**Kick-off: pneumatic mini slide thruster**

Our dealers' customers build machines that feed and place small parts. They need a short, stiff air-driven slide that pushes light tooling out and back. We plan 1,200 a year.

**Performance**
- Stroke 12.7 mm, with each end adjustable inward by at least 2.5 mm.
- Payload 0.14 kg at 127 mm/s, two shifts a day. The machine supplies the valve and flow controls.
- At 7 bar, 67 N outward and at least 45 N back, as pressure times area. It must still move at 1.5 bar.
- At rest the tooling may load the slide with 111 N, 3.4 N m in roll and 2.3 N m in pitch or yaw; while moving, 1.5 N m in roll.
- No side play at the tooling, and each end position repeats within 0.05 mm.

**Size**
- Retracted, at most 60 mm long, 26 mm wide and 36 mm high, without air fittings and flexible leads.
- At most 110 g with position sensing and plugs, lead cable aside.

**Interfaces (fixed by customers' adapters)**
- Rear: two #4-40 threads and two 3/32 in dowels, on opposite diagonals of a 17.46 x 15.88 mm rectangle.
- Bottom: four #4-40 on 15.88 x 19.05 mm.
- Front tooling face: four #6-32 on 14.29 x 12.7 mm, with two 3/32 in dowels midway.
- Top of the moving side: two #4-40 23.8 mm apart, two 3/32 in dowels 12.7 mm apart.
- Air: #10-32 on one side, with #3-56 at the rear as an alternative.
- A 24 V DC signal for each end of stroke, on three-pin M8 plugs.

**Environment**
- Indoors, 10 to 40 °C, dry air filtered to 40 microns.

**Making it**
We have general machining, finishing, assembly and air-test benches. Regular suppliers cover castings, sheet metal, mouldings, extrusions, springs, heat treatment, coatings, seals, electrical parts and standard hardware.

The designer's answer:

## The moments size this slide, not the payload

The payload weighs 1.4 N, but the tooling may twist the slide with 3.4 N m. In a housing under 26 mm wide, that roll moment acts on a very short arm, so it settles the guide.

The thrust settles the bore: 67 N / 0.7 MPa = 96 mm². A 10 mm bore gives only 55 N. A 7/16 in bore, 11.13 mm, has 97.3 mm² and gives 68 N. A 4.76 mm rod leaves 79.5 mm², or 56 N back.

## Cylinder below, guide above

Side by side, the cylinder needs about 15 mm with its end grooves and walls, and the guide about 18 mm. That makes 33 mm, which is too wide. I stack them in one body of 21.84 x 38.1 x 28.58 mm, with the bore axis 9.2 mm above the base and the guide axis at 25.4 mm.

The price is an offset thrust. Against an end stop at 18 mm height, the piston pitches the guide with 67 N x 8.8 mm = 0.59 N m, a quarter of the pitch rating.

## Rollers in a channel 8 mm wide

A plain slide with a gib is simplest. At 1.5 N m across 8 mm, each side bears 188 N. With friction of 0.15, the two sides drag with 56 N, as much as the whole return thrust. Two guide rods in bushes have a longer arm, but their running clearance remains as play.

Rolling ways it is. Each side has a hardened 2.54 mm square bar standing on its corner in the body. Two small ways with slanted tracks, set in the table, face it. Between them run two rows of eight rollers, 1.59 mm in diameter and 1.4 mm long. In roll, two rows carry the load on an arm of 3.28 mm: 3,400 / (16 x 3.28) = 65 N a roller. Over 1.24 mm of contact that is about 1,550 MPa, where hardened rollers stand 4,000 MPa at rest. Balls of the same diameter on flat tracks would see about 6,400 MPa.

The cages move half the stroke. At full extension, 21.7 mm remains between the front retaining screws and the washer on the table's end. A 20.5 mm cage leaves 0.6 mm at each end.

## Closing the last hundredth

Choosing rollers by grade gets close: a 0.002 mm step changes the side fit by 2 x 1.41 x 0.002 = 0.006 mm. Grades alone can't give a set preload. Screws bearing directly on a bar would load it at points.

So a 0.7 mm slit runs in from the right side and leaves a web 1.2 mm thick beside the channel. Three #4-40 screws push on dowels standing on the slit's floor, and the whole shoulder tips inward. They close up to 0.01 mm, which tips the shoulder about 2 mrad; the rollers' crown takes that up.

At 0.07 N m, each screw gives 0.07 / (0.2 x 0.002845) = 123 N. Even without support from the rollers, the web sees 3 x 123 x 4.25 / 9.14, plus 8 MPa of tension: 180 MPa, against 276 MPa at yield. The slit's inner corner is the weak spot, estimated at up to 264 MPa. Only 4% below yield, that doesn't yet show that it holds. The corner is drawn sharp: before release it needs a radius, and its stress worked out with the guide's loads added.

## Stops inside the length

Letting the piston hit its caps gives no adjustment. Outside stop brackets add length. Instead, a 3.18 mm hardened pin hangs from the table into a slot above the bore and meets a #6-32 screw at each end. The front screw is reached through a key hole in the tool plate. Each screw can shorten the stroke by 3 mm, and the piston stays 0.5 mm off both caps.

These are hard stops, for repeatability and length. The moving parts and payload, about 0.167 kg, bring 0.5 x 0.167 x 0.127² = 1.3 mJ. I estimate a 290 N blow, which bends the pin at 290 x 2.1 / 3.16 = 193 MPa. Without the machine's flow controls, the blow grows.

## A plate that can't fight the rod

The table's end sits 0.6 mm deep in a notch of the plate, held by two #4-40 cap screws at 1.1 N m, about 1,930 N each. Friction holds 2 x 1,930 x 0.15 x 3.2 mm = 1.85 N m of roll. Above that the plate would slip through any play in the notch, 0.08 mm if both widths were milled freely. That slip is side play, so the notch grips the table with a light press fit: it is milled 0.01 mm narrower than its gauged table, after both are anodised. The model shows the two widths equal. At 3.4 N m the flanks take the other 1.55 N m. Head and foot are 9.1 mm apart, so each bears 170 N, or 170 MPa on the foot's 0.6 x 1.68 mm, against 276 MPa at yield. This costs a fitting step and makes the two a pair.

The rod has its own screw in a 3.2 mm hole. It can shift about 0.18 mm each way before tightening, so the rod follows its bush and not the table.

## Air and signals

The #10-32 ports feed each end of the bore through 1.5 mm holes. At rated speed the air moves at 97.3 / 1.77 x 0.127 = 7 m/s, which is no restriction. The rear #3-56 ports join the same chambers and are shipped plugged; one uses a gallery along the body.

Both bore ends are relieved to 11.7 mm, so no piston seal rubs over an air hole during assembly. The caps' O-rings seal in the same reliefs with 20% squeeze. Retaining rings hold the caps against up to about 75 N.

A magnet in the piston trips two bought 4 mm round sensors in side slots. They stand still, so no lead flexes. The right-hand bottom drillings open into the lower slot, so mounting screws must stay within the 4.8 mm thread.

## Making 1,200 a year

Body, table and plate are milled from 6061-T6 bar and hard anodised. A casting or extrusion would still need nearly every face and hole cut. Both V seats are cut in one clamping, and so are both table grooves, because their spacing sets the guide's fit. The foot clears the channel by 0.25 mm a side, with room for the coating.

The ways are O1 tool steel, hardened and ground. Piston, rod and caps are turned. The cages are moulded in PA6, because their 16 snap-in windows would be slow to cut. Rollers, seals, rings, pins, screws, magnet and sensors are bought.

## Assembly and service

1. Fit plugs, stop screws, dowels and preload screws; then the rear cap, piston and rod cap with their rings.
2. Fit the front retaining screws. Lower the table, with pin and plate pressed on, onto a 0.4 mm feeler blade. Start the rod screw.
3. From the rear, feed in the large ways, filled cages and small ways. Close with retaining screws and washer.
4. Set the preload, middle screw first. Cycle, reset and lock it. Nip up the rod screw retracted and tighten it extended.
5. Set the stops, fit the sensors and test for leaks.

For new seals, the plate comes off and the piston leaves through the front.

## Check against the brief

- **Stroke and adjustment:** met, 12.7 mm and 3 mm at each end.
- **Payload, speed, two-shift life:** to be tested, with flow controls fitted.
- **Force:** met, 68 N out and 56 N back. Seal drag takes an estimated 5 N.
- **Moving at 1.5 bar:** to be tested; 14.6 N out and 11.9 N back are available before drag.
- **111 N, pitch and yaw:** to be tested. With the thrust's 0.59 N m against the stop added, the end rollers see about 68 N in pitch and 79 N in roll. The latter makes about 1,710 MPa, against 4,000 MPa.
- **Roll at rest, 3.4 N m:** to be tested. The rollers hold, and above 1.85 N m the notch's flanks take what the plate's friction can't.
- **Roll moving, 1.5 N m:** plate friction covers it; guide life is to be tested.
- **No play, 0.05 mm repeatability:** to be tested. The preloaded rollers and the pressed notch are drawn without clearance.
- **Size:** met, 51.8 x 23.5 x 32.7 mm over sensors and screws.
- **Mass:** met, 94 g estimated.
- **Mounting, tooling and air interfaces:** met for holes and ports. The adapters are fixed, and a 15.9 mm rear stop screw would stand 1.9 mm out into them. The screw is therefore 12.7 mm long, 3.2 mm shorter, which sinks it 3.2 - 1.9 = 1.3 mm; a closed adapter comes off for adjustment. A rear adapter still needs openings for the sensors and their leads. Question to the buyer: do the rear adapters leave room for the sensors and leads?
- **End signals:** sensors and plugs are fitted; their switching is to be tested. The sensors start 5 mm apart; the user slides one 7.7 mm forward for full extension.
- **10 to 40 °C:** to be tested. Warming eases the preload, which is estimated to survive at least 22 K above the setting temperature. Hotter service means resetting it warm.
- **Dry air, filtered to 40 microns:** not shown. The 1.5 mm feeds pass such dust, but no grease for the seals is specified yet. It has to be chosen, and seal wear tested on dry air.

design.py (build123d, millimetres) builds the pieces and their assembly, and ends with product, the parts list, where each made piece names the folder of its shop programs. Its other words: bodies: what moves as one, the first standing still; joins: how the copies of a body hold; joints: a tree, each at 0 in the pose drawn; after: joints that move first; holds_by: the pair that keeps a setting, or hand, or load; flexible: thin and springy; stops: copies that meet at the end of a range; couples: gears, screws, belts and cables; cables: drawn only; order: each copy with the way it comes from, and how far; show: about six seconds of the product at work; comes_out: pulls right out; planet: wheels on a carrier; carries: the load of its use; yearly: how many are made in a year; spec: the ratings, loads, sizes and flows of such a product; drives: what moves each axis; tools: tool points with their payload. Part 1 of 2:

FILE: design.py
"""Pneumatic mini slide thruster: 7/16 in bore, 1/2 in stroke, on preloaded dual-V roller ways.

x runs across toward the sensors, y along the stroke from the body's rear face, z up from its bottom.
"""
import math
from collections import namedtuple

from build123d import *


INCH = 25.4
ROOT2 = math.sqrt(2)
Thread = namedtuple("Thread", "name d pitch drill")
M2 = Thread("M2", 2, 0.4, 1.6)
UNF3 = Thread("3-56 UNF", 0.099 * INCH, INCH / 56, 2.05)
UNC4 = Thread("4-40 UNC", 0.112 * INCH, INCH / 40, 2.25)
UNC6 = Thread("6-32 UNC", 0.138 * INCH, INCH / 32, 2.7)
UNF10 = Thread("10-32 UNF", 0.190 * INCH, INCH / 32, 4)
DOWEL_D = 2.4  # slip fit for 3/32 in dowels
REAM_STOCK = 0.2
DRILL_POINT = 140
EDGE = 0.2  # edge break
MOUTH = 0.15  # countersink of the holes in outer faces, a side
LEAD_IN = 0.3  # lead-in of hidden bores and of what goes into them
SEAL_RAMP = 30  # slope of the lead-ins that a seal climbs

# Ratings
STROKE = INCH / 2
STROKE_TRIM = 3
BAR = 7
THRUST, SEAL_DRAG = 67, 5
SPEED = 127  # set by the machine's flow controls, which the slide needs: its stops are hard
GUIDE_LOAD, ROLL_MOMENT, PITCH_MOMENT = 111, 3400, 2300  # N and N mm at rest; yaw as pitch
PAYLOAD_KG = 0.14

# Body
BODY_W, BODY_L, BODY_H = 21.84, 38.1, 28.58
MIDDLE = BODY_L / 2
CHANNEL_W, CHANNEL_Z = 8.2, 20.4
SLIT_W, SLIT_X = 0.7, 5.3  # frees the right shoulder; the web beside the channel is its hinge
SENSOR_SLOT_D, SENSOR_SLOT_X, SENSOR_SLOT_Z = 4.2, 9.4, (12.7, 7.62)  # C-slots for 4 mm round sensors
REAR_PITCH_X, REAR_PITCH_Z, REAR_LOW_Z = 17.46, 15.88, 2.75
REAR_MOUTH_D = 3
REAR_THREAD_DEPTH, REAR_DRILL_DEPTH, REAR_DOWEL_DEPTH = 3.8, 4.8, 3.2  # the upper thread ends short of the rear preload dowel
FOOT_PITCH_X, FOOT_PITCH_Y, FOOT_DOWEL_PITCH = 15.88, 19.05, 6.35  # bottom holes
# The right-hand pair's drill opens into the lower sensor slot; their screws stop short of it.
FOOT_THREAD_DEPTH, FOOT_DOWEL_DEPTH = 4.8, 3.2

# Cylinder
BORE_D, BORE_Z = 11.13, 9.2
CAP_SEAT_D, CAP_MOUTH_D = 12.7, 13
RING_GROOVE_D, RING_GROOVE_W, RING_GROOVE_Y = 13.4, 0.8, 1  # for a 1/2 in internal snap ring
RING_ID, RING_T = 11, 0.64
RING_GAP = 2.6  # at the top
# Each end of the bore is relieved. The cap's O-ring seals there, clear of the ring groove, and the air comes in there,
# where the piston's lips pass without touching; a ramp leads into the relief, and another into the bore.
RELIEF_D, RELIEF_MOUTH_D, BORE_MOUTH_D = 11.7, 12.1, 11.6
CAP_D, CAP_FLANGE_T, CAP_EDGE, CAP_SPIGOT_D, CAP_T = 12.6, 0.8, 0.1, 11.6, 3.1
CAP_Y = RING_GROOVE_Y + RING_GROOVE_W
CAP_SEAT_DEPTH = CAP_Y + CAP_FLANGE_T
ORING_ID, ORING_CORD = 10, 1
ORING_GROOVE_D, ORING_GROOVE_W = 10.1, 1.3
ORING_Z = (CAP_FLANGE_T + CAP_T) / 2
ROD_D, ROD_BUSH_D = 4.76, 4.8
ROD_STUD_L, ROD_RELIEF_D, ROD_RELIEF_W = 6.4, 2.5, 1.5
ROD_FLATS, ROD_FLATS_L = 4.35, 2.5  # for an 11/64 in spanner
ROD_END_D, ROD_MOUTH_D = 4.4, 3.3  # the ring that bears on the plate
CUP_D, CUP_H, CUP_GROOVE_W = 7.94, 1.8, 2  # U-cups 5/16 x 7/16 and 3/16 x 5/16 in
CUP_FLARE, CUP_LIP, CUP_HEEL = 0.15, 0.5, 0.8
PISTON_D, PISTON_L, PISTON_LAND = 11, 11, 2.4
PISTON_GAP = 0.5  # to each cap, when the pin is on its stop
MAGNET_D, MAGNET_T, POCKET_D, POCKET_DEPTH = 6, 3, 6.35, 4
STAR_D, STAR_T, STAR_PRONGS, STAR_PRONG_W, STAR_RING = 6.45, 0.25, 6, 1.2, (3.2, 4.8)
NOSE_D, NOSE_BORE_D, NOSE_LIP = 9.5, 6.6, 0.9  # the rod seal folds in through this bore
PISTON_Y = CAP_Y + CAP_T + PISTON_GAP
ROD_Y = PISTON_Y + PISTON_L
ROD_CAP_L = BODY_L - CAP_Y - (ROD_Y + STROKE + PISTON_GAP)
ROD_CUP_Z = ROD_CAP_L - NOSE_LIP - CUP_GROOVE_W
PISTON_CUP_Z = (PISTON_LAND, PISTON_L - PISTON_LAND - CUP_GROOVE_W)

# Air: #10-32 side ports and plugged #3-56 rear ports
PORT_Y, PORT_PITCH, PORT_Z = 5.8, 23.1, 14.9
# A bottoming tap with a lead of one pitch leaves 4 of full thread; a fitting may enter 4.5 past its gasket, point included.
PORT_THREAD_DEPTH, PORT_DRILL_DEPTH = 4.8, 6  # the thin wall to the relief has the same air on both sides
REAR_PORT_X, REAR_PORT_Z, PORT_PLUG_L, PORT_PLUG_SUNK = 5.6, 16.3, 3.2, 0.2
REAR_PORT_THREAD_DEPTH = 4.2
GALLERY_DEPTHS = (PORT_Y, MIDDLE + 0.5)  # the left joins the rear side port; the right is drilled from both ends, and plugged in front
FEED_D, FEED_ENDS_X = 1.5, (1.5, 6)  # on each side port's axis, through the crown of the relief; the front one goes on to the right gallery
RELIEF_PAST_PORT = 0.9
RELIEF_DEPTHS = (PORT_Y + RELIEF_PAST_PORT, BODY_L - PORT_Y - PORT_PITCH + RELIEF_PAST_PORT)

# Guide
GUIDE_Z, SEAT_X = 25.4, 7.05  # the corner of each V seat
WAY_A, WAY_CHAMFER, WAY_Y = 2.54, 0.15, 1.3  # the large ways: square bars that stand on a corner
WAY_END_PLAY = 0.2  # so that screw heads, washer and plate seat on aluminium and not on the ways
WAY_L = BODY_L - 2 * WAY_Y - WAY_END_PLAY
WAY_X = SEAT_X - WAY_A / ROOT2
WAY_TIP_X = SEAT_X - WAY_A * ROOT2
ROLLER_D, ROLLER_L, ROLLER_EDGE = 1.59, 1.4, 0.08  # shorter than thick, so that none goes in turned
ROLLERS, ROLLER_PITCH, ROLLER_UP = 8, 2.5, 0.83  # a row; its middle lies so far up the way's face
CAGE_L, CAGE_T, CAGE_LEG, CAGE_SPINE, CAGE_FILLET = 20.5, 1.2, 2.3, 1, 0.4
WINDOW_PLAY, WINDOW_LIP = 0.06, 0.03  # each window wraps its roller, which clicks in past two lips
# The guide is drawn as set. It goes together with this much side play at most: body and table are gauged after coating, and
# the rollers taken from the grade that suits (a step of 0.002 makes 0.006 across). The preload screws take the play out
# by tipping the right shoulder in; its web stays elastic, and the rollers' crown takes up the tilt.
SHOULDER_SET = 0.01
CAGE_GAP = (ROLLER_D - CAGE_T) / 2
CAGE_END_GAP = 0.6  # to the front screws at full stroke
CAGE_Y = BODY_L - WAY_Y - CAGE_END_GAP - STROKE / 2 - CAGE_L / 2
KEEPER_X, KEEPER_Z, KEEPER_SEAT_D = 6.5, 22.95, 4.6  # screw heads keep the large ways and cages in
KEEPER_HEAD_D, KEEPER_HEAD_H, KEEPER_L, KEEPER_THREAD_DEPTH = 4.4, 1, 4, 4.7
PRELOAD_X, PRELOAD_PITCH, PRELOAD_MOUTH_D = 8.95, 13.3, 3.3
PRELOAD_L, PRELOAD_THREAD_DEPTH = 3.2, 4.6
PRELOAD_DRILL_DEPTH = BODY_H - CHANNEL_Z - SLIT_W + 0.1
PUSHER_D, PUSHER_L = 2, 4.76

# Table
TABLE_W, TABLE_TOP, TABLE_BOTTOM, TABLE_STEP_Z = 9.52, 32.7, 20.8, 29  # an I section
TABLE_FOOT_W = 7.7  # runs clear of the channel's walls, with room for both coats and the seats' scatter
TABLE_WEB, GROOVE_H = 3.8, 5.84
TABLE_Y, TABLE_L = 2.4, 37.85
TABLE_HOLES_Y, TABLE_THREAD_PITCH, TABLE_DOWEL_PITCH, TABLE_MOUTH_D = 16.1, 23.8, 12.7, 3.4
TABLE_THREAD_DEPTH, TABLE_DOWEL_DEPTH = 4.3, 3.2
STRIP_W, STRIP_H = 1.5, 1.9  # the small ways
STRIP_CHAMFER = 0.25  # clears the groove's corner
STRIP_RAMP_L, STRIP_RAMP = 1.4, 20  # each end of the track slopes away, to pick up the rollers
STRIP_L = TABLE_L - WAY_END_PLAY
STRIP_LEG = GROOVE_H / 2 - (ROLLER_D * ROOT2 - (WAY_TIP_X - TABLE_WEB / 2))
WASHER_D, WASHER_ID, WASHER_T = 6.35, 2.4, 0.5

# Stops
STOP_Z, STOP_SCREW_L = 18, 12.7  # the rear screw stays below the face that adapters bolt to
FRONT_STOP_SCREW_L = 9.53
# The pin is pressed into the table's foot and head, which are wide. Between them it stands free in a window of the web,
# so the press doesn't reach the ways' seats.
STOP_PIN_D, STOP_PIN_L, STOP_PIN_PRESS = 3.18, 14.29, 0.015  # 1/8 in dowel, ASME B18.8.2
STOP_PIN_Y, STOP_PIN_Z = 15.6, 16.5  # its lower end; the slot's floor keeps it captive
STOP_BOSS_D, STOP_BOSS_Z = 5.4, 19.95  # carries the pin down to just above the stroke screws
WEB_WINDOW_L, WEB_WINDOW_H, WEB_WINDOW_R = 5.5, 6.2, 1.6
STOP_SLOT_W, STOP_SLOT_Z = 6, 16.15
PELLET_D, PELLET_DEPTH, PELLET_AT, PELLET_PROUD = 2, 1.2, 3.5, 0.04  # nylon, squeezed by the body's thread
STOP_PIN_HOLE = STOP_PIN_D - STOP_PIN_PRESS  # a 0.1246 in reamer
STOP_PIN_SEAT = STOP_PIN_Z + STOP_PIN_L - STOP_BOSS_Z
STOP_SLOT_Y, STOP_SLOT_L = STOP_PIN_Y + STROKE / 2, STROKE + STOP_SLOT_W + 2 * PISTON_GAP
STOP_HOLE_DEPTHS = (STOP_PIN_Y - STOP_PIN_D / 2, BODY_L - STOP_PIN_Y - STROKE - STOP_PIN_D / 2)  # to each screw's point

# Tool plate
PLATE_W, PLATE_T, PLATE_H, PLATE_Z, PLATE_CORNER = 20.5, 6.35, 31.75, 0.8, 0.8
NOTCH_DEPTH = 0.6  # the table's end is let into the plate: flanks at head and foot clock it, and the foot stands on a land
# The notch is drawn at the table's width. It is milled 0.01 narrower than its gauged table, after both are anodised, and the two stay a pair.
NOTCH_FUNNEL_Z, NOTCH_LOBE_R = (28.6, 27.1), 1.1  # the foot's lead-in, and the reliefs for its corners
NOTCH_HEAD_X, NOTCH_FOOT_X = TABLE_W / 2, TABLE_FOOT_W / 2
PLATE_Y = TABLE_Y + TABLE_L - NOTCH_DEPTH
ROD_L = PLATE_Y - ROD_Y
PLATE_PITCH_X, PLATE_PITCH_Z, PLATE_ROW_Z = 14.29, 12.7, 19.85
PLATE_SCREW_Z = (29.4, 23.05)
PLATE_THREAD = UNC6._replace(drill=2.9)  # the largest core of class 2B, which passes a #4 cap screw from behind
PLATE_BACK_BORE_D, PLATE_BACK_BORE_DEPTH = 5, 2.5  # for its head
CAP_SCREW_L, CAP_SCREW_HEAD_D, CAP_SCREW_HEAD_H, CAP_SCREW_KEY = 7.94, 4.65, 2.84, 2.38  # #4-40 x 5/16 in
CAP_SCREW_SEAT_D, CAP_SCREW_SEAT_DEPTH = 5.55, 3
CAP_SCREW_HOLE, ROD_SCREW_HOLE, ACCESS_D = 3, 3.2, 2.3  # the rod's wider hole lets it centre itself
STOP_RECESS_D, STOP_RECESS_DEPTH = 4, 1  # keeps the plate's back off the end of the front stroke screw
CAP_SCREW_THREAD_DEPTH, ROD_THREAD_DEPTH = 6.2, 6

# Sensors, leads and label
SENSOR_D, SENSOR_L, SENSOR_FIN_W, SENSOR_FIN_H = 4, 18.3, 2.6, 2.8
SENSOR_Y = (-5, 0)
POTTING_D, POTTING_L = 3.7, 0.8  # the collar of resin round the lead
SENSOR_SCREW_Y, SENSOR_SCREW_L, SENSOR_SCREW_POINT = 16.4, 5, 1.5
SLOT_LIP_X = BODY_W / 2 - SENSOR_SLOT_X
SLOT_LIP_Z = math.sqrt((SENSOR_SLOT_D / 2) ** 2 - SLOT_LIP_X**2)
SENSOR_X = BODY_W / 2 - math.sqrt((SENSOR_D / 2) ** 2 - SLOT_LIP_Z**2)  # pressed against the slot's lips
SENSOR_SCREW_X = SENSOR_SLOT_X - math.sqrt(SENSOR_SLOT_D**2 - SENSOR_SCREW_POINT**2) / 2 + SENSOR_SCREW_L  # its point bears on the slot's back
LEAD_D, SLEEVE_D, SLEEVE_L = 2.9, 3.9, 24.5
PLUG_D, PLUG_L, PLUG_BOOT_D, PLUG_BOOT_L, PLUG_RIBS = 9, 26, 7.5, 9, 3
PLUG_INSERT_D, PLUG_PIN_D, PLUG_PIN_CIRCLE, PLUG_PIN_L = 5.8, 1, 3.4, 6  # M8 x 1, 3 poles, IEC 61076-2-104
NUT_D, NUT_L, NUT_THREAD_D, NUT_THREAD_L = 9.6, 7, 8, 7
KNURL_TEETH, KNURL_ROWS, KNURL_PITCH, KNURL_H = 20, 5, 1, 0.3  # diamonds in staggered rows
BAND_L, BAND_T, BAND_END = 12.5, 0.3, 1.2
LABEL_W, LABEL_H, LABEL_R, LABEL_T, LABEL_Y, LABEL_Z = 12, 21.5, 2, 0.1, 17.8, 14.2

SIDES = (-1, 1)
UP, DOWN, REARWARD, FORWARD, LEFTWARD, RIGHTWARD = (0, 0, 1), (0, 0, -1), (0, -1, 0), (0, 1, 0), (-1, 0, 0), (1, 0, 0)
ON_END, HANGING = (Align.CENTER, Align.CENTER, Align.MIN), (Align.CENTER, Align.CENTER, Align.MAX)

# Holes of the body
REAR_THREADS = [(s * REAR_PITCH_X / 2, 0, REAR_LOW_Z + (s > 0) * REAR_PITCH_Z) for s in SIDES]
REAR_DOWELS = [(-x, y, z) for x, y, z in REAR_THREADS]
REAR_PORTS = [(s * REAR_PORT_X, 0, REAR_PORT_Z) for s in SIDES]
FRONT_PORT = (REAR_PORT_X, BODY_L, REAR_PORT_Z)
SIDE_PORTS = [(-BODY_W / 2, y, PORT_Z) for y in (PORT_Y, PORT_Y + PORT_PITCH)]
FOOT_THREADS = [(s * FOOT_PITCH_X / 2, MIDDLE + t * FOOT_PITCH_Y / 2, 0) for s in SIDES for t in SIDES]
FOOT_DOWELS = [(s * FOOT_PITCH_X / 2, MIDDLE - s * FOOT_DOWEL_PITCH / 2, 0) for s in SIDES]
PRELOAD_HOLES = [(PRELOAD_X, MIDDLE + k * PRELOAD_PITCH, BODY_H) for k in (-1, 0, 1)]
BODY_ENDS = ((0, REARWARD), (BODY_L, FORWARD))
# Holes of the table, whose origin lies under its rear end
TABLE_THREADS = [(0, TABLE_HOLES_Y + s * TABLE_THREAD_PITCH / 2, TABLE_TOP) for s in SIDES]
TABLE_DOWELS = [(0, TABLE_HOLES_Y + s * TABLE_DOWEL_PITCH / 2, TABLE_TOP) for s in SIDES]
TABLE_PIN = (0, STOP_PIN_Y - TABLE_Y, STOP_BOSS_Z)
# Holes of the plate, as (x, z)
PLATE_THREADS = [(s * PLATE_PITCH_X / 2, PLATE_ROW_Z + t * PLATE_PITCH_Z / 2) for s in SIDES for t in SIDES]
PLATE_DOWELS = [(s * PLATE_PITCH_X / 2, PLATE_ROW_Z) for s in SIDES]
ROLLER_YS = [(k - (ROLLERS - 1) / 2) * ROLLER_PITCH for k in range(ROLLERS)]


def point_length(d):
    return d / 2 / math.tan(math.radians(DRILL_POINT / 2))


def drill_depth(thread, depth):
    """How deep a blind hole is drilled for a thread of that depth."""
    return round(depth + 1.5 * thread.pitch + 0.1, 1)


def reamer_drill(d, depth):
    """Diameter and depth of the hole that a reamer follows."""
    return round(d - REAM_STOCK, 1), depth + 0.6


def facing(normal, *points):
    """Places on a face, with z along its normal."""
    return [Plane(origin=p, z_dir=normal).location for p in points]


def outline(*points):
    """A closed figure through the points."""
    with BuildSketch() as figure:
        with BuildLine():
            Polyline(*points, close=True)
        make_face()
    return figure.sketch


class SteppedHole(BasePartObject):
    """A hole below each current location, given as (diameter, depth) from its mouth down."""

    def __init__(self, *steps):
        steps = steps if steps[-1][0] == 0 else (*steps, (0, steps[-1][1]))
        section = outline((0, 0), *((d / 2, -depth) for d, depth in steps))
        with BuildPart() as cutter:
            revolve(Plane.XZ * section, Axis.Z)
        super().__init__(cutter.part, mode=Mode.SUBTRACT)


def lead_in(d, mouth=None, at=0):
    mouth = mouth or d + 2 * MOUTH
    return (mouth, at), (d, at + (mouth - d) / 2)


def ramp_length(d, end_d):
    """Length of a seal's lead-in between two diameters."""
    return abs(end_d - d) / 2 / math.tan(math.radians(SEAL_RAMP))


def seal_lead_in(d, mouth, at=0):
    return (mouth, at), (d, at + ramp_length(d, mouth))


def drilled(d, depth):
    return (d, depth), (0, depth + point_length(d))


def tapped_hole(thread, depth, deep=None, mouth=None):
    deep = deep or drill_depth(thread, depth)
    SteppedHole(*lead_in(thread.d, mouth), (thread.d, depth), (thread.drill, depth), *drilled(thread.drill, deep))


def reamed_hole(d, depth):
    pilot, deep = reamer_drill(d, depth)
    SteppedHole(*lead_in(d), (d, depth), (pilot, depth), *drilled(pilot, deep))


def make_body():
    with BuildPart() as body:
        Box(BODY_W, BODY_L, BODY_H, align=(Align.CENTER, Align.MIN, Align.MIN))
        chamfer(body.edges(), EDGE)
        # Channel with its two V seats, preload slit and sensor slots
        with BuildSketch(Plane.XZ):
            with Locations((0, CHANNEL_Z)):
                Rectangle(CHANNEL_W, BODY_H, align=(Align.CENTER, Align.MIN))
            with Locations((0, GUIDE_Z)):
                Rectangle(SEAT_X * ROOT2, SEAT_X * ROOT2, rotation=45)
            with Locations((0, CHANNEL_Z)):
                Rectangle(BODY_W, BODY_H, align=(Align.CENTER, Align.MAX), mode=Mode.SUBTRACT)
            with Locations((SLIT_X, CHANNEL_Z)):
                Rectangle(BODY_W, SLIT_W, align=Align.MIN)
            with Locations(*((SENSOR_SLOT_X, z) for z in SENSOR_SLOT_Z)):
                Circle(SENSOR_SLOT_D / 2)
        extrude(amount=-BODY_L, mode=Mode.SUBTRACT)
        # Slot for the stop pin
        with BuildSketch(Plane.XY.offset(STOP_SLOT_Z)):
            with Locations((0, STOP_SLOT_Y)):
                SlotOverall(STOP_SLOT_L, STOP_SLOT_W, rotation=90)
        extrude(amount=CHANNEL_Z - STOP_SLOT_Z, mode=Mode.SUBTRACT)
        # Each end: cap seat with ring groove, relief, half of the bore, stroke screw, seats of the retaining screws
        for (y, normal), relief, stop_depth in zip(BODY_ENDS, RELIEF_DEPTHS, STOP_HOLE_DEPTHS):
            with Locations(facing(normal, (0, y, BORE_Z))):
                SteppedHole(*seal_lead_in(CAP_SEAT_D, CAP_MOUTH_D), (CAP_SEAT_D, RING_GROOVE_Y), (RING_GROOVE_D, RING_GROOVE_Y),
                            (RING_GROOVE_D, CAP_Y), (CAP_SEAT_D, CAP_Y), (CAP_SEAT_D, CAP_SEAT_DEPTH),
                            *seal_lead_in(RELIEF_D, RELIEF_MOUTH_D, CAP_SEAT_DEPTH), (RELIEF_D, relief),
                            *seal_lead_in(BORE_D, BORE_MOUTH_D, relief), (BORE_D, MIDDLE))
            with Locations(facing(normal, (0, y, STOP_Z))):
                SteppedHole(*lead_in(UNC6.d), (UNC6.d, stop_depth))
            with Locations(facing(normal, *((s * KEEPER_X, y, KEEPER_Z) for s in SIDES))):
                deep = WAY_Y + KEEPER_THREAD_DEPTH
                SteppedHole((KEEPER_SEAT_D, 0), (KEEPER_SEAT_D, WAY_Y), (M2.d, WAY_Y), (M2.d, deep), (M2.drill, deep),
                            *drilled(M2.drill, drill_depth(M2, deep)))
        # Preload screws, down into the slit
        with Locations(facing(UP, *PRELOAD_HOLES)):
            tapped_hole(UNC4, PRELOAD_THREAD_DEPTH, PRELOAD_DRILL_DEPTH, PRELOAD_MOUTH_D)
        # Air
        for port, end_x in zip(SIDE_PORTS, FEED_ENDS_X):
            with Locations(facing(LEFTWARD, port)):
                tapped_hole(UNF10, PORT_THREAD_DEPTH, PORT_DRILL_DEPTH)
                SteppedHole((FEED_D, 0), *drilled(FEED_D, BODY_W / 2 + end_x))
        for port, deep in zip(REAR_PORTS, GALLERY_DEPTHS):
            with Locations(facing(REARWARD, port)):
                tapped_hole(UNF3, REAR_PORT_THREAD_DEPTH, deep)
        with Locations(facing(FORWARD, FRONT_PORT)):
            tapped_hole(UNF3, REAR_PORT_THREAD_DEPTH, GALLERY_DEPTHS[1])
        # Mounting holes, rear and bottom
        with Locations(facing(REARWARD, *REAR_THREADS)):
            tapped_hole(UNC4, REAR_THREAD_DEPTH, REAR_DRILL_DEPTH, REAR_MOUTH_D)
        with Locations(facing(REARWARD, *REAR_DOWELS)):
            reamed_hole(DOWEL_D, REAR_DOWEL_DEPTH)
        with Locations(facing(DOWN, *FOOT_THREADS)):
            tapped_hole(UNC4, FOOT_THREAD_DEPTH)
        with Locations(facing(DOWN, *FOOT_DOWELS)):
            reamed_hole(DOWEL_D, FOOT_DOWEL_DEPTH)
    return body.part


def make_table():
    with BuildPart() as table:
        with Locations((0, 0, TABLE_STEP_Z)):
            Box(TABLE_W, TABLE_L, TABLE_TOP - TABLE_STEP_Z, align=(Align.CENTER, Align.MIN, Align.MIN))
        chamfer(table.edges().group_by(Axis.Z)[-1], EDGE)
        # Foot, with a groove for two small ways on each side
        with BuildSketch(Plane.XZ):
            with Locations((0, TABLE_BOTTOM)):
                Rectangle(TABLE_FOOT_W, TABLE_STEP_Z - TABLE_BOTTOM, align=(Align.CENTER, Align.MIN))
            with Locations(*((s * (TABLE_WEB + TABLE_W) / 2, GUIDE_Z) for s in SIDES)):
                Rectangle(TABLE_W, GROOVE_H, mode=Mode.SUBTRACT)
        extrude(amount=-TABLE_L)
        with Locations(facing(UP, *TABLE_THREADS)):
            tapped_hole(UNC4, TABLE_THREAD_DEPTH, mouth=TABLE_MOUTH_D)
        with Locations(facing(UP, *TABLE_DOWELS)):
            reamed_hole(DOWEL_D, TABLE_DOWEL_DEPTH)
        # Stop pin: boss, window and hole
        with Locations(TABLE_PIN):
            Cylinder(STOP_BOSS_D / 2, TABLE_BOTTOM - STOP_BOSS_Z, align=ON_END)
        with BuildSketch(Plane.YZ):
            with Locations((TABLE_PIN[1], GUIDE_Z)):
                RectangleRounded(WEB_WINDOW_L, WEB_WINDOW_H, WEB_WINDOW_R)
        extrude(amount=TABLE_W, both=True, mode=Mode.SUBTRACT)
        with Locations(facing(DOWN, TABLE_PIN)):
            reamed_hole(STOP_PIN_HOLE, STOP_PIN_SEAT)
        with Locations(facing(REARWARD, (0, 0, GUIDE_Z))):
            tapped_hole(M2, KEEPER_THREAD_DEPTH)
        with Locations(facing(FORWARD, *((0, TABLE_L, z) for z in PLATE_SCREW_Z))):
            tapped_hole(UNC4, CAP_SCREW_THREAD_DEPTH)
    return table.part


def make_tool_plate():
    with BuildPart() as plate:
        with BuildSketch(Plane.XZ) as face:
            with Locations((0, PLATE_Z)):
                Rectangle(PLATE_W, PLATE_H, align=(Align.CENTER, Align.MIN))
            chamfer(face.vertices(), PLATE_CORNER)
        extrude(amount=-PLATE_T)
        ends = plate.edges().group_by(Axis.Y)
        chamfer(ends[0] + ends[-1], MOUTH)
        # Notch for the table's end
        with BuildSketch(Plane.XZ):
            flank = [(NOTCH_FOOT_X, TABLE_BOTTOM), (NOTCH_FOOT_X, NOTCH_FUNNEL_Z[1]), (NOTCH_HEAD_X, NOTCH_FUNNEL_Z[0]),
                     (NOTCH_HEAD_X, TABLE_TOP - LEAD_IN), (NOTCH_HEAD_X + LEAD_IN, TABLE_TOP)]
            add(outline(*flank, *((-x, z) for x, z in reversed(flank))))
            with Locations(*((s * (NOTCH_FOOT_X - NOTCH_LOBE_R), TABLE_BOTTOM) for s in SIDES)):
                Circle(NOTCH_LOBE_R)
        extrude(amount=-NOTCH_DEPTH, mode=Mode.SUBTRACT)
        front = lambda *places: facing(FORWARD, *((x, PLATE_T, z) for x, z in places))
        # Cap screws of table and rod
        with Locations(front(*((0, z) for z in PLATE_SCREW_Z))):
            CounterBoreHole(CAP_SCREW_HOLE / 2, CAP_SCREW_SEAT_D / 2, CAP_SCREW_SEAT_DEPTH, PLATE_T)
        with Locations(front((0, BORE_Z))):
            CounterBoreHole(ROD_SCREW_HOLE / 2, CAP_SCREW_SEAT_D / 2, CAP_SCREW_SEAT_DEPTH, PLATE_T)
        # The user's tooling: tapped from the front, or bolted from behind
        with Locations(front(*PLATE_THREADS)):
            back = PLATE_T - PLATE_BACK_BORE_DEPTH
            SteppedHole(*lead_in(PLATE_THREAD.d), (PLATE_THREAD.d, back), (PLATE_BACK_BORE_D, back), (PLATE_BACK_BORE_D, PLATE_T))
        with Locations(front(*PLATE_DOWELS)):
            SteppedHole(*lead_in(DOWEL_D), (DOWEL_D, PLATE_T))
        # Key hole to the front stroke screw, recessed from behind for the screw's end
        with Locations(facing(REARWARD, (0, 0, STOP_Z))):
            CounterBoreHole(ACCESS_D / 2, STOP_RECESS_D / 2, STOP_RECESS_DEPTH, PLATE_T)
    return plate.part


def make_large_way():
    with BuildPart() as way:
        Box(WAY_A, WAY_L, WAY_A)
        ends = way.edges().group_by(Axis.Y)
        chamfer(ends[0] + ends[-1], LEAD_IN)
        with BuildSketch(Plane.XZ) as section:
            Rectangle(WAY_A, WAY_A)
            chamfer(section.vertices(), WAY_CHAMFER)
        extrude(amount=WAY_L / 2, both=True, mode=Mode.INTERSECT)
    return way.part


def make_small_way():
    """Its origin is the groove's corner; the rollers run on the slanted face."""
    with BuildPart() as way:
        with BuildSketch(Plane.XZ) as section:
            with BuildLine():
                Polyline((0, 0), (STRIP_W, 0), (STRIP_W, STRIP_LEG - STRIP_W), (STRIP_LEG - STRIP_H, STRIP_H), (0, STRIP_H), close=True)
            make_face()
            chamfer(section.vertices().sort_by_distance((0, 0, 0))[0], STRIP_CHAMFER)
        extrude(amount=STRIP_L / 2, both=True)
        for s in SIDES:
            ramp = Plane(origin=(STRIP_LEG / 2, s * (STRIP_L / 2 - STRIP_RAMP_L), STRIP_LEG / 2),
                         z_dir=(1, s * ROOT2 * math.tan(math.radians(STRIP_RAMP)), 1))
            split(bisect_by=ramp, keep=Keep.BOTTOM)
    return way.part


def on_way(up, off, row=1):
    """(x, z) from the large way's inner corner: so far up its face and so far off it, in the upper or lower row."""
    return (up - off) / ROOT2, row * (up + off) / ROOT2


def roller_planes(row):
    """The middle of each roller of a row in its cage, with z along the roller."""
    x, z = on_way(ROLLER_UP, ROLLER_D / 2, row)
    return [Plane(origin=(x, y, z), x_dir=FORWARD, z_dir=(1, 0, row)) for y in ROLLER_YS]


def make_cage():
    """A V that straddles the large way's inner corner, which is its origin."""
    with BuildPart() as window:
        Cylinder((ROLLER_D + WINDOW_PLAY) / 2, ROLLER_L + WINDOW_PLAY)
        Box(ROLLER_D - 2 * WINDOW_LIP, ROLLER_D, ROLLER_L + WINDOW_PLAY)
    with BuildPart() as cage:
        back = -CAGE_GAP * ROOT2 - CAGE_SPINE
        with BuildSketch(Plane.XZ) as section:
            with BuildLine():
                Polyline(on_way(-CAGE_GAP, CAGE_GAP), on_way(CAGE_LEG, CAGE_GAP), on_way(CAGE_LEG, CAGE_GAP + CAGE_T),
                         (back, back + (CAGE_GAP + CAGE_T) * ROOT2), (back, 0))
                mirror(about=Plane.XZ)
            make_face()
            fillet(section.vertices().sort_by_distance((0, 0, 0))[0], CAGE_FILLET)
        extrude(amount=CAGE_L / 2, both=True)
        # Lead-ins for the small ways, on the outside of each leg
        for s in SIDES:
            for row in SIDES:
                x, z = on_way(0, CAGE_GAP + CAGE_T - LEAD_IN, row)
                split(bisect_by=Plane(origin=(x, s * CAGE_L / 2, z), z_dir=(-1, s * ROOT2, row)), keep=Keep.BOTTOM)
        with Locations(*roller_planes(1), *roller_planes(-1)):
            add(window.part, mode=Mode.SUBTRACT)
    return cage.part


def groove_ring(outer_d, inner_d, z, width):
    """Cuts a groove round the z axis, from z up."""
    with BuildSketch(Plane.XY.offset(z), mode=Mode.PRIVATE) as ring:
        Circle(outer_d / 2)
        Circle(inner_d / 2, mode=Mode.SUBTRACT)
    extrude(ring.sketch, amount=width, mode=Mode.SUBTRACT)


def make_piston():
    with BuildPart() as piston:
        Cylinder(PISTON_D / 2, PISTON_L, align=ON_END)
        chamfer(piston.edges().filter_by(GeomType.CIRCLE), LEAD_IN)
        for z in PISTON_CUP_Z:
            groove_ring(BORE_D, CUP_D, z, CUP_GROOVE_W)
        with Locations(facing(DOWN, (0, 0, 0))):
            SteppedHole(*lead_in(POCKET_D, POCKET_D + 2 * LEAD_IN), (POCKET_D, POCKET_DEPTH))
        with Locations((0, 0, PISTON_L)):
            SteppedHole(*lead_in(UNC6.d), (UNC6.d, PISTON_L))
    return piston.part


def make_piston_rod():
    """Its origin is the shoulder that the piston sits on."""
    with BuildPart() as rod:
        with BuildSketch(Plane.XZ):
            add(outline((0, 0), (ROD_D / 2, 0), (ROD_D / 2, ROD_L - ramp_length(ROD_D, ROD_END_D)), (ROD_END_D / 2, ROD_L), (0, ROD_L)))
        revolve(axis=Axis.Z)
        Cylinder(UNC6.d / 2, ROD_STUD_L, align=HANGING)
        chamfer(rod.edges().group_by(Axis.Z)[0], (UNC6.d - ROD_RELIEF_D) / 2)
        groove_ring(ROD_D, ROD_RELIEF_D, -ROD_RELIEF_W, ROD_RELIEF_W)
        # Spanner flats
        with Locations(*((0, s * (ROD_FLATS + ROD_D) / 2, ROD_L) for s in SIDES)):
            Box(ROD_D, ROD_D, ROD_FLATS_L, align=HANGING, mode=Mode.SUBTRACT)
        with Locations((0, 0, ROD_L)):
            tapped_hole(UNC4, ROD_THREAD_DEPTH, mouth=ROD_MOUTH_D)
    return rod.part


def cap_flange(cap):
    """The flange, and the spigot with an O-ring groove, that both caps have; the outer face is z = 0."""
    Cylinder(CAP_D / 2, CAP_FLANGE_T, align=ON_END)
    chamfer(cap.edges().filter_by(GeomType.CIRCLE), CAP_EDGE)
    Cylinder(CAP_SPIGOT_D / 2, CAP_T, align=ON_END)
    chamfer(cap.edges().group_by(Axis.Z)[-1], LEAD_IN)
    groove_ring(CAP_D, ORING_GROOVE_D, ORING_Z - ORING_GROOVE_W / 2, ORING_GROOVE_W)


def make_rear_cap():
    with BuildPart() as cap:
        cap_flange(cap)
    return cap.part


def make_rod_cap():
    with BuildPart() as cap:
        cap_flange(cap)
        Cylinder(NOSE_D / 2, ROD_CAP_L, align=ON_END)
        chamfer(cap.edges().group_by(Axis.Z)[-1], LEAD_IN)
        with Locations(facing(DOWN, (0, 0, 0))):
            SteppedHole(*lead_in(ROD_BUSH_D, ROD_BUSH_D + 2 * LEAD_IN), (ROD_BUSH_D, ROD_CUP_Z), (CUP_D, ROD_CUP_Z), (CUP_D, ROD_CUP_Z + CUP_GROOVE_W),
                        (NOSE_BORE_D, ROD_CUP_Z + CUP_GROOVE_W), (NOSE_BORE_D, ROD_CAP_L - LEAD_IN), (NOSE_BORE_D + 2 * LEAD_IN, ROD_CAP_L))
    return cap.part


# Bought parts

def u_cup(inner_d, outer_d):
    """Heel on z = 0, lips up; the lips are drawn free, flared beyond their groove."""
    a, b = inner_d / 2, outer_d / 2
    with BuildPart() as cup:
        with BuildSketch(Plane.XZ):
            with BuildLine():
                Polyline((a, 0), (b, 0), (b, CUP_HEEL), (b + CUP_FLARE, CUP_H), (b + CUP_FLARE - CUP_LIP, CUP_H), (b - CUP_LIP, CUP_HEEL),
                         (a + CUP_LIP, CUP_HEEL), (a - CUP_FLARE + CUP_LIP, CUP_H), (a - CUP_FLARE, CUP_H), (a, CUP_HEEL), close=True)
            make_face()
        revolve(axis=Axis.Z)
    return cup.part


def make_piston_seal():
    return u_cup(CUP_D, BORE_D)


def make_rod_seal():
    return u_cup(ROD_D, CUP_D)


def make_o_ring():
    with BuildPart() as ring:
        Torus((ORING_ID + ORING_CORD) / 2, ORING_CORD / 2)
    return ring.part


def tube(outer_d, inner_d, length):
    with BuildPart() as ring:
        Cylinder(outer_d / 2, length, align=ON_END)
        Cylinder(inner_d / 2, length, align=ON_END, mode=Mode.SUBTRACT)
    return ring.part


def pin(d, length, edge, align=ON_END):
    with BuildPart() as round_bar:
        Cylinder(d / 2, length, align=align)
        chamfer(round_bar.edges().filter_by(GeomType.CIRCLE), edge)
    return round_bar.part


def make_retaining_ring():
    with BuildPart() as ring:
        with BuildSketch():
            Circle(RING_GROOVE_D / 2)
            Circle(RING_ID / 2, mode=Mode.SUBTRACT)
            Rectangle(RING_GROOVE_D, RING_GAP, align=(Align.MIN, Align.CENTER), mode=Mode.SUBTRACT)
        extrude(amount=RING_T)
    return ring.part


def make_washer():
    return tube(WASHER_D, WASHER_ID, WASHER_T)


def make_magnet():
    return pin(MAGNET_D, MAGNET_T, MOUTH)


def make_stop_pin():
    return pin(STOP_PIN_D, STOP_PIN_L, LEAD_IN)


def make_preload_dowel():
    return pin(PUSHER_D, PUSHER_L, EDGE)


def make_roller():
    """Its crown of a few microns is drawn straight"""
    return pin(ROLLER_D, ROLLER_L, ROLLER_EDGE, Align.CENTER)


def make_star_retainer():
    """Its prongs lean back and bite into the pocket; drawn flat"""
    with BuildPart() as star:
        with BuildSketch():
            Circle(STAR_RING[1] / 2)
            with PolarLocations(0, STAR_PRONGS):
                Rectangle(POCKET_D, STAR_PRONG_W, align=(Align.MIN, Align.CENTER))
            Circle(STAR_D / 2, mode=Mode.INTERSECT)
            Circle(STAR_RING[0] / 2, mode=Mode.SUBTRACT)
        extrude(amount=STAR_T)
    return star.part


def hex_socket(key, z, depth):
    with BuildSketch(Plane.XY.offset(z), mode=Mode.PRIVATE) as socket:
        RegularPolygon(key / 2, 6, major_radius=False)
    extrude(socket.sketch, amount=-depth, mode=Mode.SUBTRACT)


def set_screw(thread, length, key):
    """ASME B18.3; the origin is the middle of its top face."""
    with BuildPart() as screw:
        Cylinder(thread.d / 2, length, align=HANGING)
        chamfer(screw.edges().filter_by(GeomType.CIRCLE), 0.6 * thread.pitch)
        hex_socket(key, 0, key * 1.2)
    return screw.part


PELLET_SEAT = Plane.YZ.offset(UNC6.d / 2 - PELLET_DEPTH).location * Pos(0, -PELLET_AT)


def make_stroke_screw(length=STOP_SCREW_L):
    with BuildPart() as screw:
        add(set_screw(UNC6, length, INCH / 16))
        with Locations(PELLET_SEAT):
            Cylinder(PELLET_D / 2, UNC6.d, align=ON_END, mode=Mode.SUBTRACT)
    return screw.part


def make_front_stroke_screw():
    return make_stroke_screw(FRONT_STOP_SCREW_L)


def make_locking_pellet():
    with BuildPart() as pellet:
        with Locations(PELLET_SEAT):
            Cylinder(PELLET_D / 2, UNC6.d, align=ON_END)
        Cylinder(UNC6.d / 2 + PELLET_PROUD, STOP_SCREW_L, align=HANGING, mode=Mode.INTERSECT)
    return pellet.part


def make_preload_screw():
    """Its cup point is drawn flat"""
    return set_screw(UNC4, PRELOAD_L, 0.05 * INCH)


def make_port_plug():
    return set_screw(UNF3, PORT_PLUG_L, 0.05 * INCH)


def headed_screw(thread, head_d, head_h):
    """ASME B18.3 cap screw; the origin is the middle of the face under its head."""
    with BuildPart() as screw:
        Cylinder(head_d / 2, head_h, align=ON_END)
        chamfer(screw.edges().group_by(Axis.Z)[-1], EDGE)
        Cylinder(thread.d / 2, CAP_SCREW_L, align=HANGING)
        chamfer(screw.edges().group_by(Axis.Z)[0], 0.6 * thread.pitch)
        hex_socket(CAP_SCREW_KEY, head_h, 0.6 * head_h)
    return screw.part


def make_cap_screw():
    return headed_screw(UNC4, CAP_SCREW_HEAD_D, CAP_SCREW_HEAD_H)


def make_rod_screw():
    return make_cap_screw()


def make_retaining_screw():
    """Wafer head with a cross recess."""
    with BuildPart() as screw:
        Cylinder(KEEPER_HEAD_D / 2, KEEPER_HEAD_H, align=ON_END)
        fillet(screw.edges().group_by(Axis.Z)[-1], 0.3)
        Cylinder(M2.d / 2, KEEPER_L, align=HANGING)
        chamfer(screw.edges().group_by(Axis.Z)[0], 0.6 * M2.pitch)
        for plane in (Plane.XZ, Plane.YZ):
            with BuildSketch(plane):
                with Locations((0, KEEPER_HEAD_H)):
                    Trapezoid(M2.d, 1.1, 55, rotation=180, align=(Align.CENTER, Align.MIN))
            extrude(amount=0.27, both=True, mode=Mode.SUBTRACT)
    return screw.part


def make_sensor():
    """Its origin is the middle of the round body's rear end."""
    with BuildPart() as sensor:
        with BuildSketch(Plane.XZ):
            Circle(SENSOR_D / 2)
            Rectangle(SENSOR_FIN_H, SENSOR_FIN_W, align=(Align.MIN, Align.CENTER))
        extrude(amount=-SENSOR_L)
        chamfer(sensor.edges().group_by(Axis.X)[-1], MOUTH)
        with Locations(facing(REARWARD, (0, 0, 0))):
            Cone(POTTING_D / 2, LEAD_D / 2, POTTING_L, align=ON_END)
        with Locations(facing(RIGHTWARD, (SENSOR_FIN_H, SENSOR_SCREW_Y, 0))):
            Hole(M2.d / 2)
    return sensor.part


def make_sensor_screw():
    with BuildPart() as screw:
        Cylinder(M2.d / 2, SENSOR_SCREW_L, align=HANGING)
        chamfer(screw.edges().group_by(Axis.Z)[0], (M2.d - SENSOR_SCREW_POINT) / 2)
        Box(M2.d, 0.4, 0.6, align=HANGING, mode=Mode.SUBTRACT)
    return screw.part


def make_plug_body():
    """Along z from where the lead enters: ribbed boot, grip, contact carrier and three pins."""
    with BuildPart() as plug:
        with BuildSketch(Plane.XZ):
            with BuildLine():
                Polyline((0, 0), (PLUG_BOOT_D / 2, 0), (PLUG_D / 2, PLUG_BOOT_L), (PLUG_D / 2, PLUG_L), (PLUG_INSERT_D / 2, PLUG_L),
                         (PLUG_INSERT_D / 2, PLUG_L + NUT_L), (0, PLUG_L + NUT_L), close=True)
            make_face()
        revolve(axis=Axis.Z)
        for k in range(1, PLUG_RIBS + 1):
            groove_ring(PLUG_D + 1, PLUG_INSERT_D, k * PLUG_BOOT_L / PLUG_RIBS - 1, 1)
        with Locations((0, 0, PLUG_L + NUT_L)), PolarLocations(PLUG_PIN_CIRCLE / 2, 3, angular_range=270):
            Cylinder(PLUG_PIN_D / 2, PLUG_PIN_L, align=ON_END)
    return plug.part


def make_plug_nut():
    root = NUT_D / 2 - KNURL_H
    half_w = 0.95 * math.pi * root / KNURL_TEETH
    with BuildPart() as tooth:
        diamond = outline((half_w, 0), (0, 0.95 * KNURL_PITCH), (-half_w, 0), (0, -0.95 * KNURL_PITCH))
        loft([(Plane.YZ.offset(root - KNURL_H / 3) * diamond).face(), Vertex(NUT_D / 2, 0, 0)], ruled=True)
    with BuildPart() as nut:
        Cylinder(root, NUT_L, align=ON_END)
        chamfer(nut.edges().filter_by(GeomType.CIRCLE), LEAD_IN)
        rows = [Pos(0, 0, NUT_L / 2 + (k - (KNURL_ROWS - 1) / 2) * KNURL_PITCH) * Rot(0, 0, (k + 0.5) * 180 / KNURL_TEETH) for k in range(KNURL_ROWS)]
        with Locations(rows), PolarLocations(0, KNURL_TEETH):
            add(tooth.part)
        Cylinder(NUT_THREAD_D / 2, NUT_L + NUT_THREAD_L, align=ON_END)
        chamfer(nut.edges().group_by(Axis.Z)[-1], 0.5)
        Hole(PLUG_INSERT_D / 2)
    return nut.part


def make_band():
    return tube(PLUG_D + 2 * BAND_T, PLUG_D, BAND_L)


def make_lead_sleeve():
    return tube(SLEEVE_D, LEAD_D, SLEEVE_L)


def make_label():
    with BuildPart() as label:
        with BuildSketch(Plane.YZ):
            RectangleRounded(LABEL_W, LABEL_H, LABEL_R)
        extrude(amount=-LABEL_T)
    return label.part


def at(point, normal, turn=0):
    return facing(normal, point)[0] * Rot(0, 0, turn)


def on_bore(y, normal=FORWARD):
    return Plane(origin=(0, y, BORE_Z), x_dir=UP, z_dir=normal).location


# The leads lie coiled beside the body: from the sensor to the sleeve, the sleeve's direction, on to the plug, the plug's heading
Lead = namedtuple("Lead", "coil sleeve_way tail plug heading")
LEADS = (
    Lead([(14, -10, 10.5), (22.5, -2, 9), (30.5, 2.5, 9), (47, 3, 5), (54, -13, 3.5), (43.5, -30.5, 7.5), (31.5, -35, 11), (18, -23.5, 13.5),
          (12, -9.5, 15), (23, 1, 4.5), (30, -0.5, 3)], (21, -13, 4), [(57.5, -21.5, 7)], (56, -29.5, NUT_D / 2), 224),
    Lead([(13.5, -5, 7.5), (24, -2.5, 6.5), (37.5, -3, 12), (57, -3, 4), (55.5, -18.5, 4.5), (40.5, -34, 12), (26.5, -29.5, 14.5), (16, -11.5, 15.5),
          (17, -3.5, 14), (29.5, 4, 6), (37, 2, 5)], (20, -14, 4), [(64, -20, 7), (68, -29, 6)], (65, -36, NUT_D / 2), 224),
)


def plug_way(lead):
    return Vector(math.cos(math.radians(lead.heading)), math.sin(math.radians(lead.heading)), 0)


def on_plug(lead, z=0):
    return at(Vector(lead.plug) + plug_way(lead) * z, plug_way(lead))


def lead_path(lead, sensor, y, z):
    """The lead's points, each with its direction."""
    sleeve_way = Vector(lead.sleeve_way).normalized()
    points = [Vector(p) for p in ((SENSOR_X, y - POTTING_L, z), *lead.coil, Vector(lead.coil[-1]) + sleeve_way * SLEEVE_L, *lead.tail, lead.plug)]
    ways = [Vector(REARWARD), *(((b - a).normalized() + (c - b).normalized()).normalized() for a, b, c in zip(points, points[1:], points[2:])), plug_way(lead)]
    ways[len(lead.coil)] = ways[len(lead.coil) + 1] = sleeve_way
    return [["body" if k else sensor, list(p), list(w)] for k, (p, w) in enumerate(zip(points, ways))]

CAGE_PLACES = [Location((s * WAY_TIP_X, CAGE_Y, GUIDE_Z), (0, 90 - 90 * s, 0)) for s in SIDES]
STRIP_TURNS = {(-1, -1): (0, 0, 180), (-1, 1): (0, 180, 0), (1, -1): (0, 0, 0), (1, 1): (180, 0, 0)}
STOP_PLACES = [Plane(origin=(0, y, STOP_Z), x_dir=RIGHTWARD, z_dir=normal).offset(length - depth).location
               for (y, normal), length, depth in zip(BODY_ENDS, (STOP_SCREW_L, FRONT_STOP_SCREW_L), STOP_HOLE_DEPTHS)]
FRONT_Y = PLATE_Y + PLATE_T

if __name__ == "__main__":
    large_way, small_way, cage, roller = make_large_way(), make_small_way(), make_cage(), make_roller()
    o_ring, ring, piston_seal = make_o_ring(), make_retaining_ring(), make_piston_seal()
    cap_screw, keeper, pellet = make_cap_screw(), make_retaining_screw(), make_locking_pellet()
    preload_screw, dowel, port_plug = make_preload_screw(), make_preload_dowel(), make_port_plug()
    sensor, sensor_screw, sleeve = make_sensor(), make_sensor_screw(), make_lead_sleeve()
    plug_body, plug_nut, band = make_plug_body(), make_plug_nut(), make_band()
    assembly = Compound(children=[
        Location() * make_body(),  # Body-1
        Location((0, TABLE_Y, 0)) * make_table(),  # Table-1
        Location((0, PLATE_Y, 0)) * make_tool_plate(),  # Tool plate-1
        *[Location((s * WAY_X, MIDDLE, GUIDE_Z), (0, 45, 0)) * large_way for s in SIDES],  # Large way
        *[Location((s * TABLE_WEB / 2, TABLE_Y + TABLE_L / 2, GUIDE_Z + row * GROOVE_H / 2), turn) * small_way for (s, row), turn in STRIP_TURNS.items()],  # Small way
        *[place * cage for place in CAGE_PLACES],  # Cage
        *[place * plane.location * roller for place in CAGE_PLACES for row in SIDES for plane in roller_planes(row)],  # Roller
        *[at((s * KEEPER_X, abs(y - WAY_Y), KEEPER_Z), normal, 35) * keeper for y, normal in BODY_ENDS for s in SIDES],  # Retaining screw
        at((0, TABLE_Y - WASHER_T, GUIDE_Z), REARWARD, 40) * keeper,  # Retaining screw-5
        at((0, TABLE_Y, GUIDE_Z), REARWARD) * make_washer(),  # Washer-1
        *[Location((x, y, CHANNEL_Z)) * dowel for x, y, _ in PRELOAD_HOLES],  # Preload dowel
        *[Location((x, y, CHANNEL_Z + PUSHER_L + PRELOAD_L)) * preload_screw for x, y, _ in PRELOAD_HOLES],  # Preload screw
        Location((0, STOP_PIN_Y, STOP_PIN_Z)) * make_stop_pin(),  # Stop pin-1
        STOP_PLACES[0] * make_stroke_screw(),  # Stroke screw-1
        STOP_PLACES[0] * pellet,  # Locking pellet-1
        STOP_PLACES[1] * make_front_stroke_screw(),  # Front stroke screw-1
        STOP_PLACES[1] * pellet,  # Front locking pellet-1
        *[at((0, FRONT_Y - CAP_SCREW_SEAT_DEPTH, z), FORWARD) * cap_screw for z in PLATE_SCREW_Z],  # Cap screw
        on_bore(FRONT_Y - CAP_SCREW_SEAT_DEPTH) * make_rod_screw(),  # Rod screw-1
        on_bore(PISTON_Y) * make_piston(),  # Piston-1
        on_bore(ROD_Y) * make_piston_rod(),  # Piston rod-1
        on_bore(PISTON_Y + PISTON_CUP_Z[0] + CUP_GROOVE_W, REARWARD) * piston_seal,  # Piston seal-1
        on_bore(PISTON_Y + PISTON_CUP_Z[1]) * piston_seal,  # Piston seal-2
        on_bore(PISTON_Y + POCKET_DEPTH, REARWARD) * make_magnet(),  # Magnet-1
        on_bore(PISTON_Y + POCKET_DEPTH - MAGNET_T, REARWARD) * make_star_retainer(),  # Star retainer-1
        on_bore(CAP_Y) * make_rear_cap(),  # Rear cap-1
        on_bore(BODY_L - CAP_Y, REARWARD) * make_rod_cap(),  # Rod cap-1
        on_bore(BODY_L - CAP_Y - ROD_CUP_Z, REARWARD) * make_rod_seal(),  # Rod seal-1
        *[on_bore(abs(y - CAP_Y - ORING_Z)) * o_ring for y, _ in BODY_ENDS],  # O-ring
        *[on_bore(abs(y - CAP_Y), normal) * ring for y, normal in BODY_ENDS],  # Retaining ring
        *[at((x, PORT_PLUG_SUNK, z), REARWARD) * port_plug for x, _, z in REAR_PORTS],  # Port plug
        at((REAR_PORT_X, BODY_L - PORT_PLUG_SUNK, REAR_PORT_Z), FORWARD) * port_plug,  # Port plug-3
        *[Location((SENSOR_X, y, z)) * sensor for y, z in zip(SENSOR_Y, SENSOR_SLOT_Z)],  # Sensor
        *[at((SENSOR_SCREW_X, y + SENSOR_SCREW_Y, z), RIGHTWARD, turn) * sensor_screw for y, z, turn in zip(SENSOR_Y, SENSOR_SLOT_Z, (40, 0))],  # Sensor screw
        *[at(lead.coil[-1], lead.sleeve_way) * sleeve for lead in LEADS],  # Lead sleeve
        *[on_plug(lead) * plug_body for lead in LEADS],  # Plug body
        *[on_plug(lead, PLUG_L) * plug_nut for lead in LEADS],  # Plug nut
        on_plug(LEADS[0], PLUG_L - BAND_END - BAND_L) * band,  # Yellow band-1
        on_plug(LEADS[1], PLUG_L - BAND_END - BAND_L) * band,  # Blue band-1
        Location((-BODY_W / 2, LABEL_Y, LABEL_Z)) * make_label(),  # Label-1
    ])


def copies(name, *numbers):
    return [f"{name}-{n}" for n in numbers]


def roller_row(k):
    """Rows 0 and 1 lie in the left cage, 2 and 3 in the right."""
    return copies("Roller", *range(k * ROLLERS + 1, (k + 1) * ROLLERS + 1))


def roller_motion():
    """For each roller: its body, its hinge in the cage, and its rolling on the large way and under the small one."""
    for number, (side, place) in enumerate(zip(SIDES, CAGE_PLACES), 1):
        for k, row in enumerate(SIDES):
            for name, plane in zip(roller_row(2 * number - 2 + k), roller_planes(row)):
                body = name.lower().replace("-", " ")
                hinge = {"name": body, "type": "hinge", "on": CAGES[number - 1], "moves": body,
                         "at": list((place * plane.location).position), "axis": [-side * row / ROOT2, 0, -side / ROOT2]}
                rolling = {"follows": body, "drive": "stroke", "ratio": math.degrees(1 / ROLLER_D),
                           "between": [name, f"Large way-{number}"], "friction": True, "planet": True}
                yield name, hinge, rolling


def male(thread, length):
    return [{"male": True, "d": thread.d, "pitch": thread.pitch, "from": [0, 0, 0], "to": [0, 0, -length]}]


def put(names, way, travel):
    return {"put": names if isinstance(names, list) else [names], "from": list(way), "travel": travel}


def filled_cage(number, side):
    """The rollers click into their windows, whose lips keep them."""
    rows = [put(roller_row(2 * number - 2 + k), (-side, 0, side * row), 4) for k, row in enumerate(SIDES)]
    return {"group": f"cage {number}", "steps": [{"put": [f"Cage-{number}"]}, *rows]}


CAGES = ("left cage", "right cage")
ROLLING = list(roller_motion())
STOPS = ("retract stop", "extend stop")
SENSORS = ("retract sensor", "extend sensor")
STROKE_SCREW, FRONT_STROKE_SCREW = (f"socket set screw #6-32 x {length} in, flat point, self-locking with a nylon pellet" for length in ("1/2", "3/8"))
STOP_PARTS = (["Stroke screw-1", "Locking pellet-1"], ["Front stroke screw-1", "Front locking pellet-1"])
SENSOR = "magnetic cylinder sensor 4 mm round, PNP, 24 V 100 mA, with lead and M2x5 clamp screw"
PLUG = "M8 plug, 3 poles, 60 V 3 A, moulded on the lead"
OLIVE = "#85805f anodised aluminium"

product = {
    "name": "Pneumatic mini slide thruster, 7/16 in bore, 1/2 in stroke",
    "yearly": 1200,
    "pieces": {
        "Body": {"folder": "body", "material": "aluminium 6061-T6", "finish": OLIVE},
        "Table": {"folder": "table", "material": "aluminium 6061-T6", "finish": "#999878 anodised aluminium"},
        "Tool plate": {"folder": "tool_plate", "material": "aluminium 6061-T6", "finish": "#7d7459 anodised aluminium"},
        "Large way": {"folder": "large_way", "material": "tool steel O1", "finish": "#665f58 steel"},
        "Small way": {"folder": "small_way", "material": "tool steel O1", "finish": "#665f58 steel"},
        "Cage": {"folder": "cage", "material": "PA6", "finish": "black plastic"},
        "Piston": {"folder": "piston", "material": "aluminium 6061-T6", "finish": "#c4c4c0 anodised aluminium"},
        "Piston rod": {"folder": "piston_rod", "material": "stainless steel 303", "finish": "stainless steel"},
        "Rod cap": {"folder": "rod_cap", "material": "phosphor bronze", "finish": "bronze"},
        "Rear cap": {"folder": "rear_cap", "material": "aluminium 6061-T6", "finish": "#a9a68f anodised aluminium"},
        "Roller": {"bought": "bearing roller 1/16 x 0.055 in, hardened, ground and crowned, graded in steps of 0.002 mm", "material": "bearing steel 100Cr6", "finish": "steel"},
        "Retaining screw": {"bought": "wafer head screw M2x4, cross recess, nylon patch", "material": "stainless steel 304", "finish": "#8e8d89 stainless steel", "threads": male(M2, KEEPER_L)},
        "Washer": {"bought": "flat washer #2, 1/4 x 0.02 in", "material": "stainless steel 304", "finish": "stainless steel"},
        "Preload dowel": {"bought": "dowel pin 5/64 x 3/16 in, hardened", "material": "bearing steel 100Cr6", "finish": "steel"},
        "Preload screw": {"bought": "socket set screw #4-40 x 1/8 in, cup point, with wicking thread locker", "material": "alloy steel 42CrMo4", "finish": "blackened steel", "threads": male(UNC4, PRELOAD_L)},
        "Stop pin": {"bought": "dowel pin 1/8 x 9/16 in, hardened", "material": "bearing steel 100Cr6", "finish": "steel"},
        "Stroke screw": {"bought": STROKE_SCREW, "material": "alloy steel 42CrMo4", "finish": "blackened steel", "threads": male(UNC6, STOP_SCREW_L)},
        "Locking pellet": {"bought": STROKE_SCREW, "material": "PA6", "finish": "white plastic"},
        "Front stroke screw": {"bought": FRONT_STROKE_SCREW, "material": "alloy steel 42CrMo4", "finish": "blackened steel", "threads": male(UNC6, FRONT_STOP_SCREW_L)},
        "Front locking pellet": {"bought": FRONT_STROKE_SCREW, "material": "PA6", "finish": "white plastic"},
        "Cap screw": {"bought": "socket cap screw #4-40 x 5/16 in, nylon patch", "material": "alloy steel 42CrMo4", "finish": "blackened steel", "threads": male(UNC4, CAP_SCREW_L)},
        "Rod screw": {"bought": "socket cap screw #4-40 x 5/16 in, nylon patch", "material": "alloy steel 42CrMo4", "finish": "blackened steel", "threads": male(UNC4, CAP_SCREW_L)},
        "Port plug": {"bought": "socket set screw #3-56 x 1/8 in, with thread sealant", "material": "alloy steel 42CrMo4", "finish": "blackened steel", "threads": male(UNF3, PORT_PLUG_L)},
        "Piston seal": {"bought": "U-cup lip seal 5/16 x 7/16 in, NBR", "material": "rubber NBR", "finish": "black rubber"},
        "Rod seal": {"bought": "U-cup lip seal 3/16 x 5/16 in, NBR", "material": "rubber NBR", "finish": "black rubber"},
        "O-ring": {"bought": "ORING 10x1", "material": "rubber NBR"},
        "Retaining ring": {"bought": "internal flat-wire retaining ring, earless, 1/2 in bore", "material": "spring steel", "finish": "#4d4034 steel", "flexible": True},
        "Magnet": {"bought": "MAGNET 6x3"},
        "Star retainer": {"bought": "internal push-in star retaining ring, 1/4 in bore", "material": "spring steel", "finish": "blackened steel", "flexible": True},
        "Sensor": {"bought": SENSOR, "material": "PA6", "finish": "black plastic", "grams": 0.6,
                   "threads": [{"male": False, "d": M2.d, "pitch": M2.pitch, "from": [SENSOR_FIN_H, SENSOR_SCREW_Y, 0], "to": [-SENSOR_D / 2, SENSOR_SCREW_Y, 0]}]},
        "Sensor screw": {"bought": SENSOR, "material": "stainless steel 304", "finish": "stainless steel", "threads": male(M2, SENSOR_SCREW_L)},
        "Lead sleeve": {"bought": "cable marker sleeve, heat-shrink", "material": "PVC", "finish": "white plastic"},
        "Plug body": {"bought": PLUG, "material": "PVC", "finish": "black plastic", "grams": 2.5},
        "Plug nut": {"bought": PLUG, "material": "brass C360", "finish": "nickel", "grams": 3.5},
        "Yellow band": {"bought": "heat-shrink marker band, yellow", "material": "PVC", "finish": "#ecd83c plastic"},
        "Blue band": {"bought": "heat-shrink marker band, blue", "material": "PVC", "finish": "#3f82c8 plastic"},
        "Label": {"bought": "self-adhesive film label, blank", "material": "PET", "finish": "white plastic"},
    },
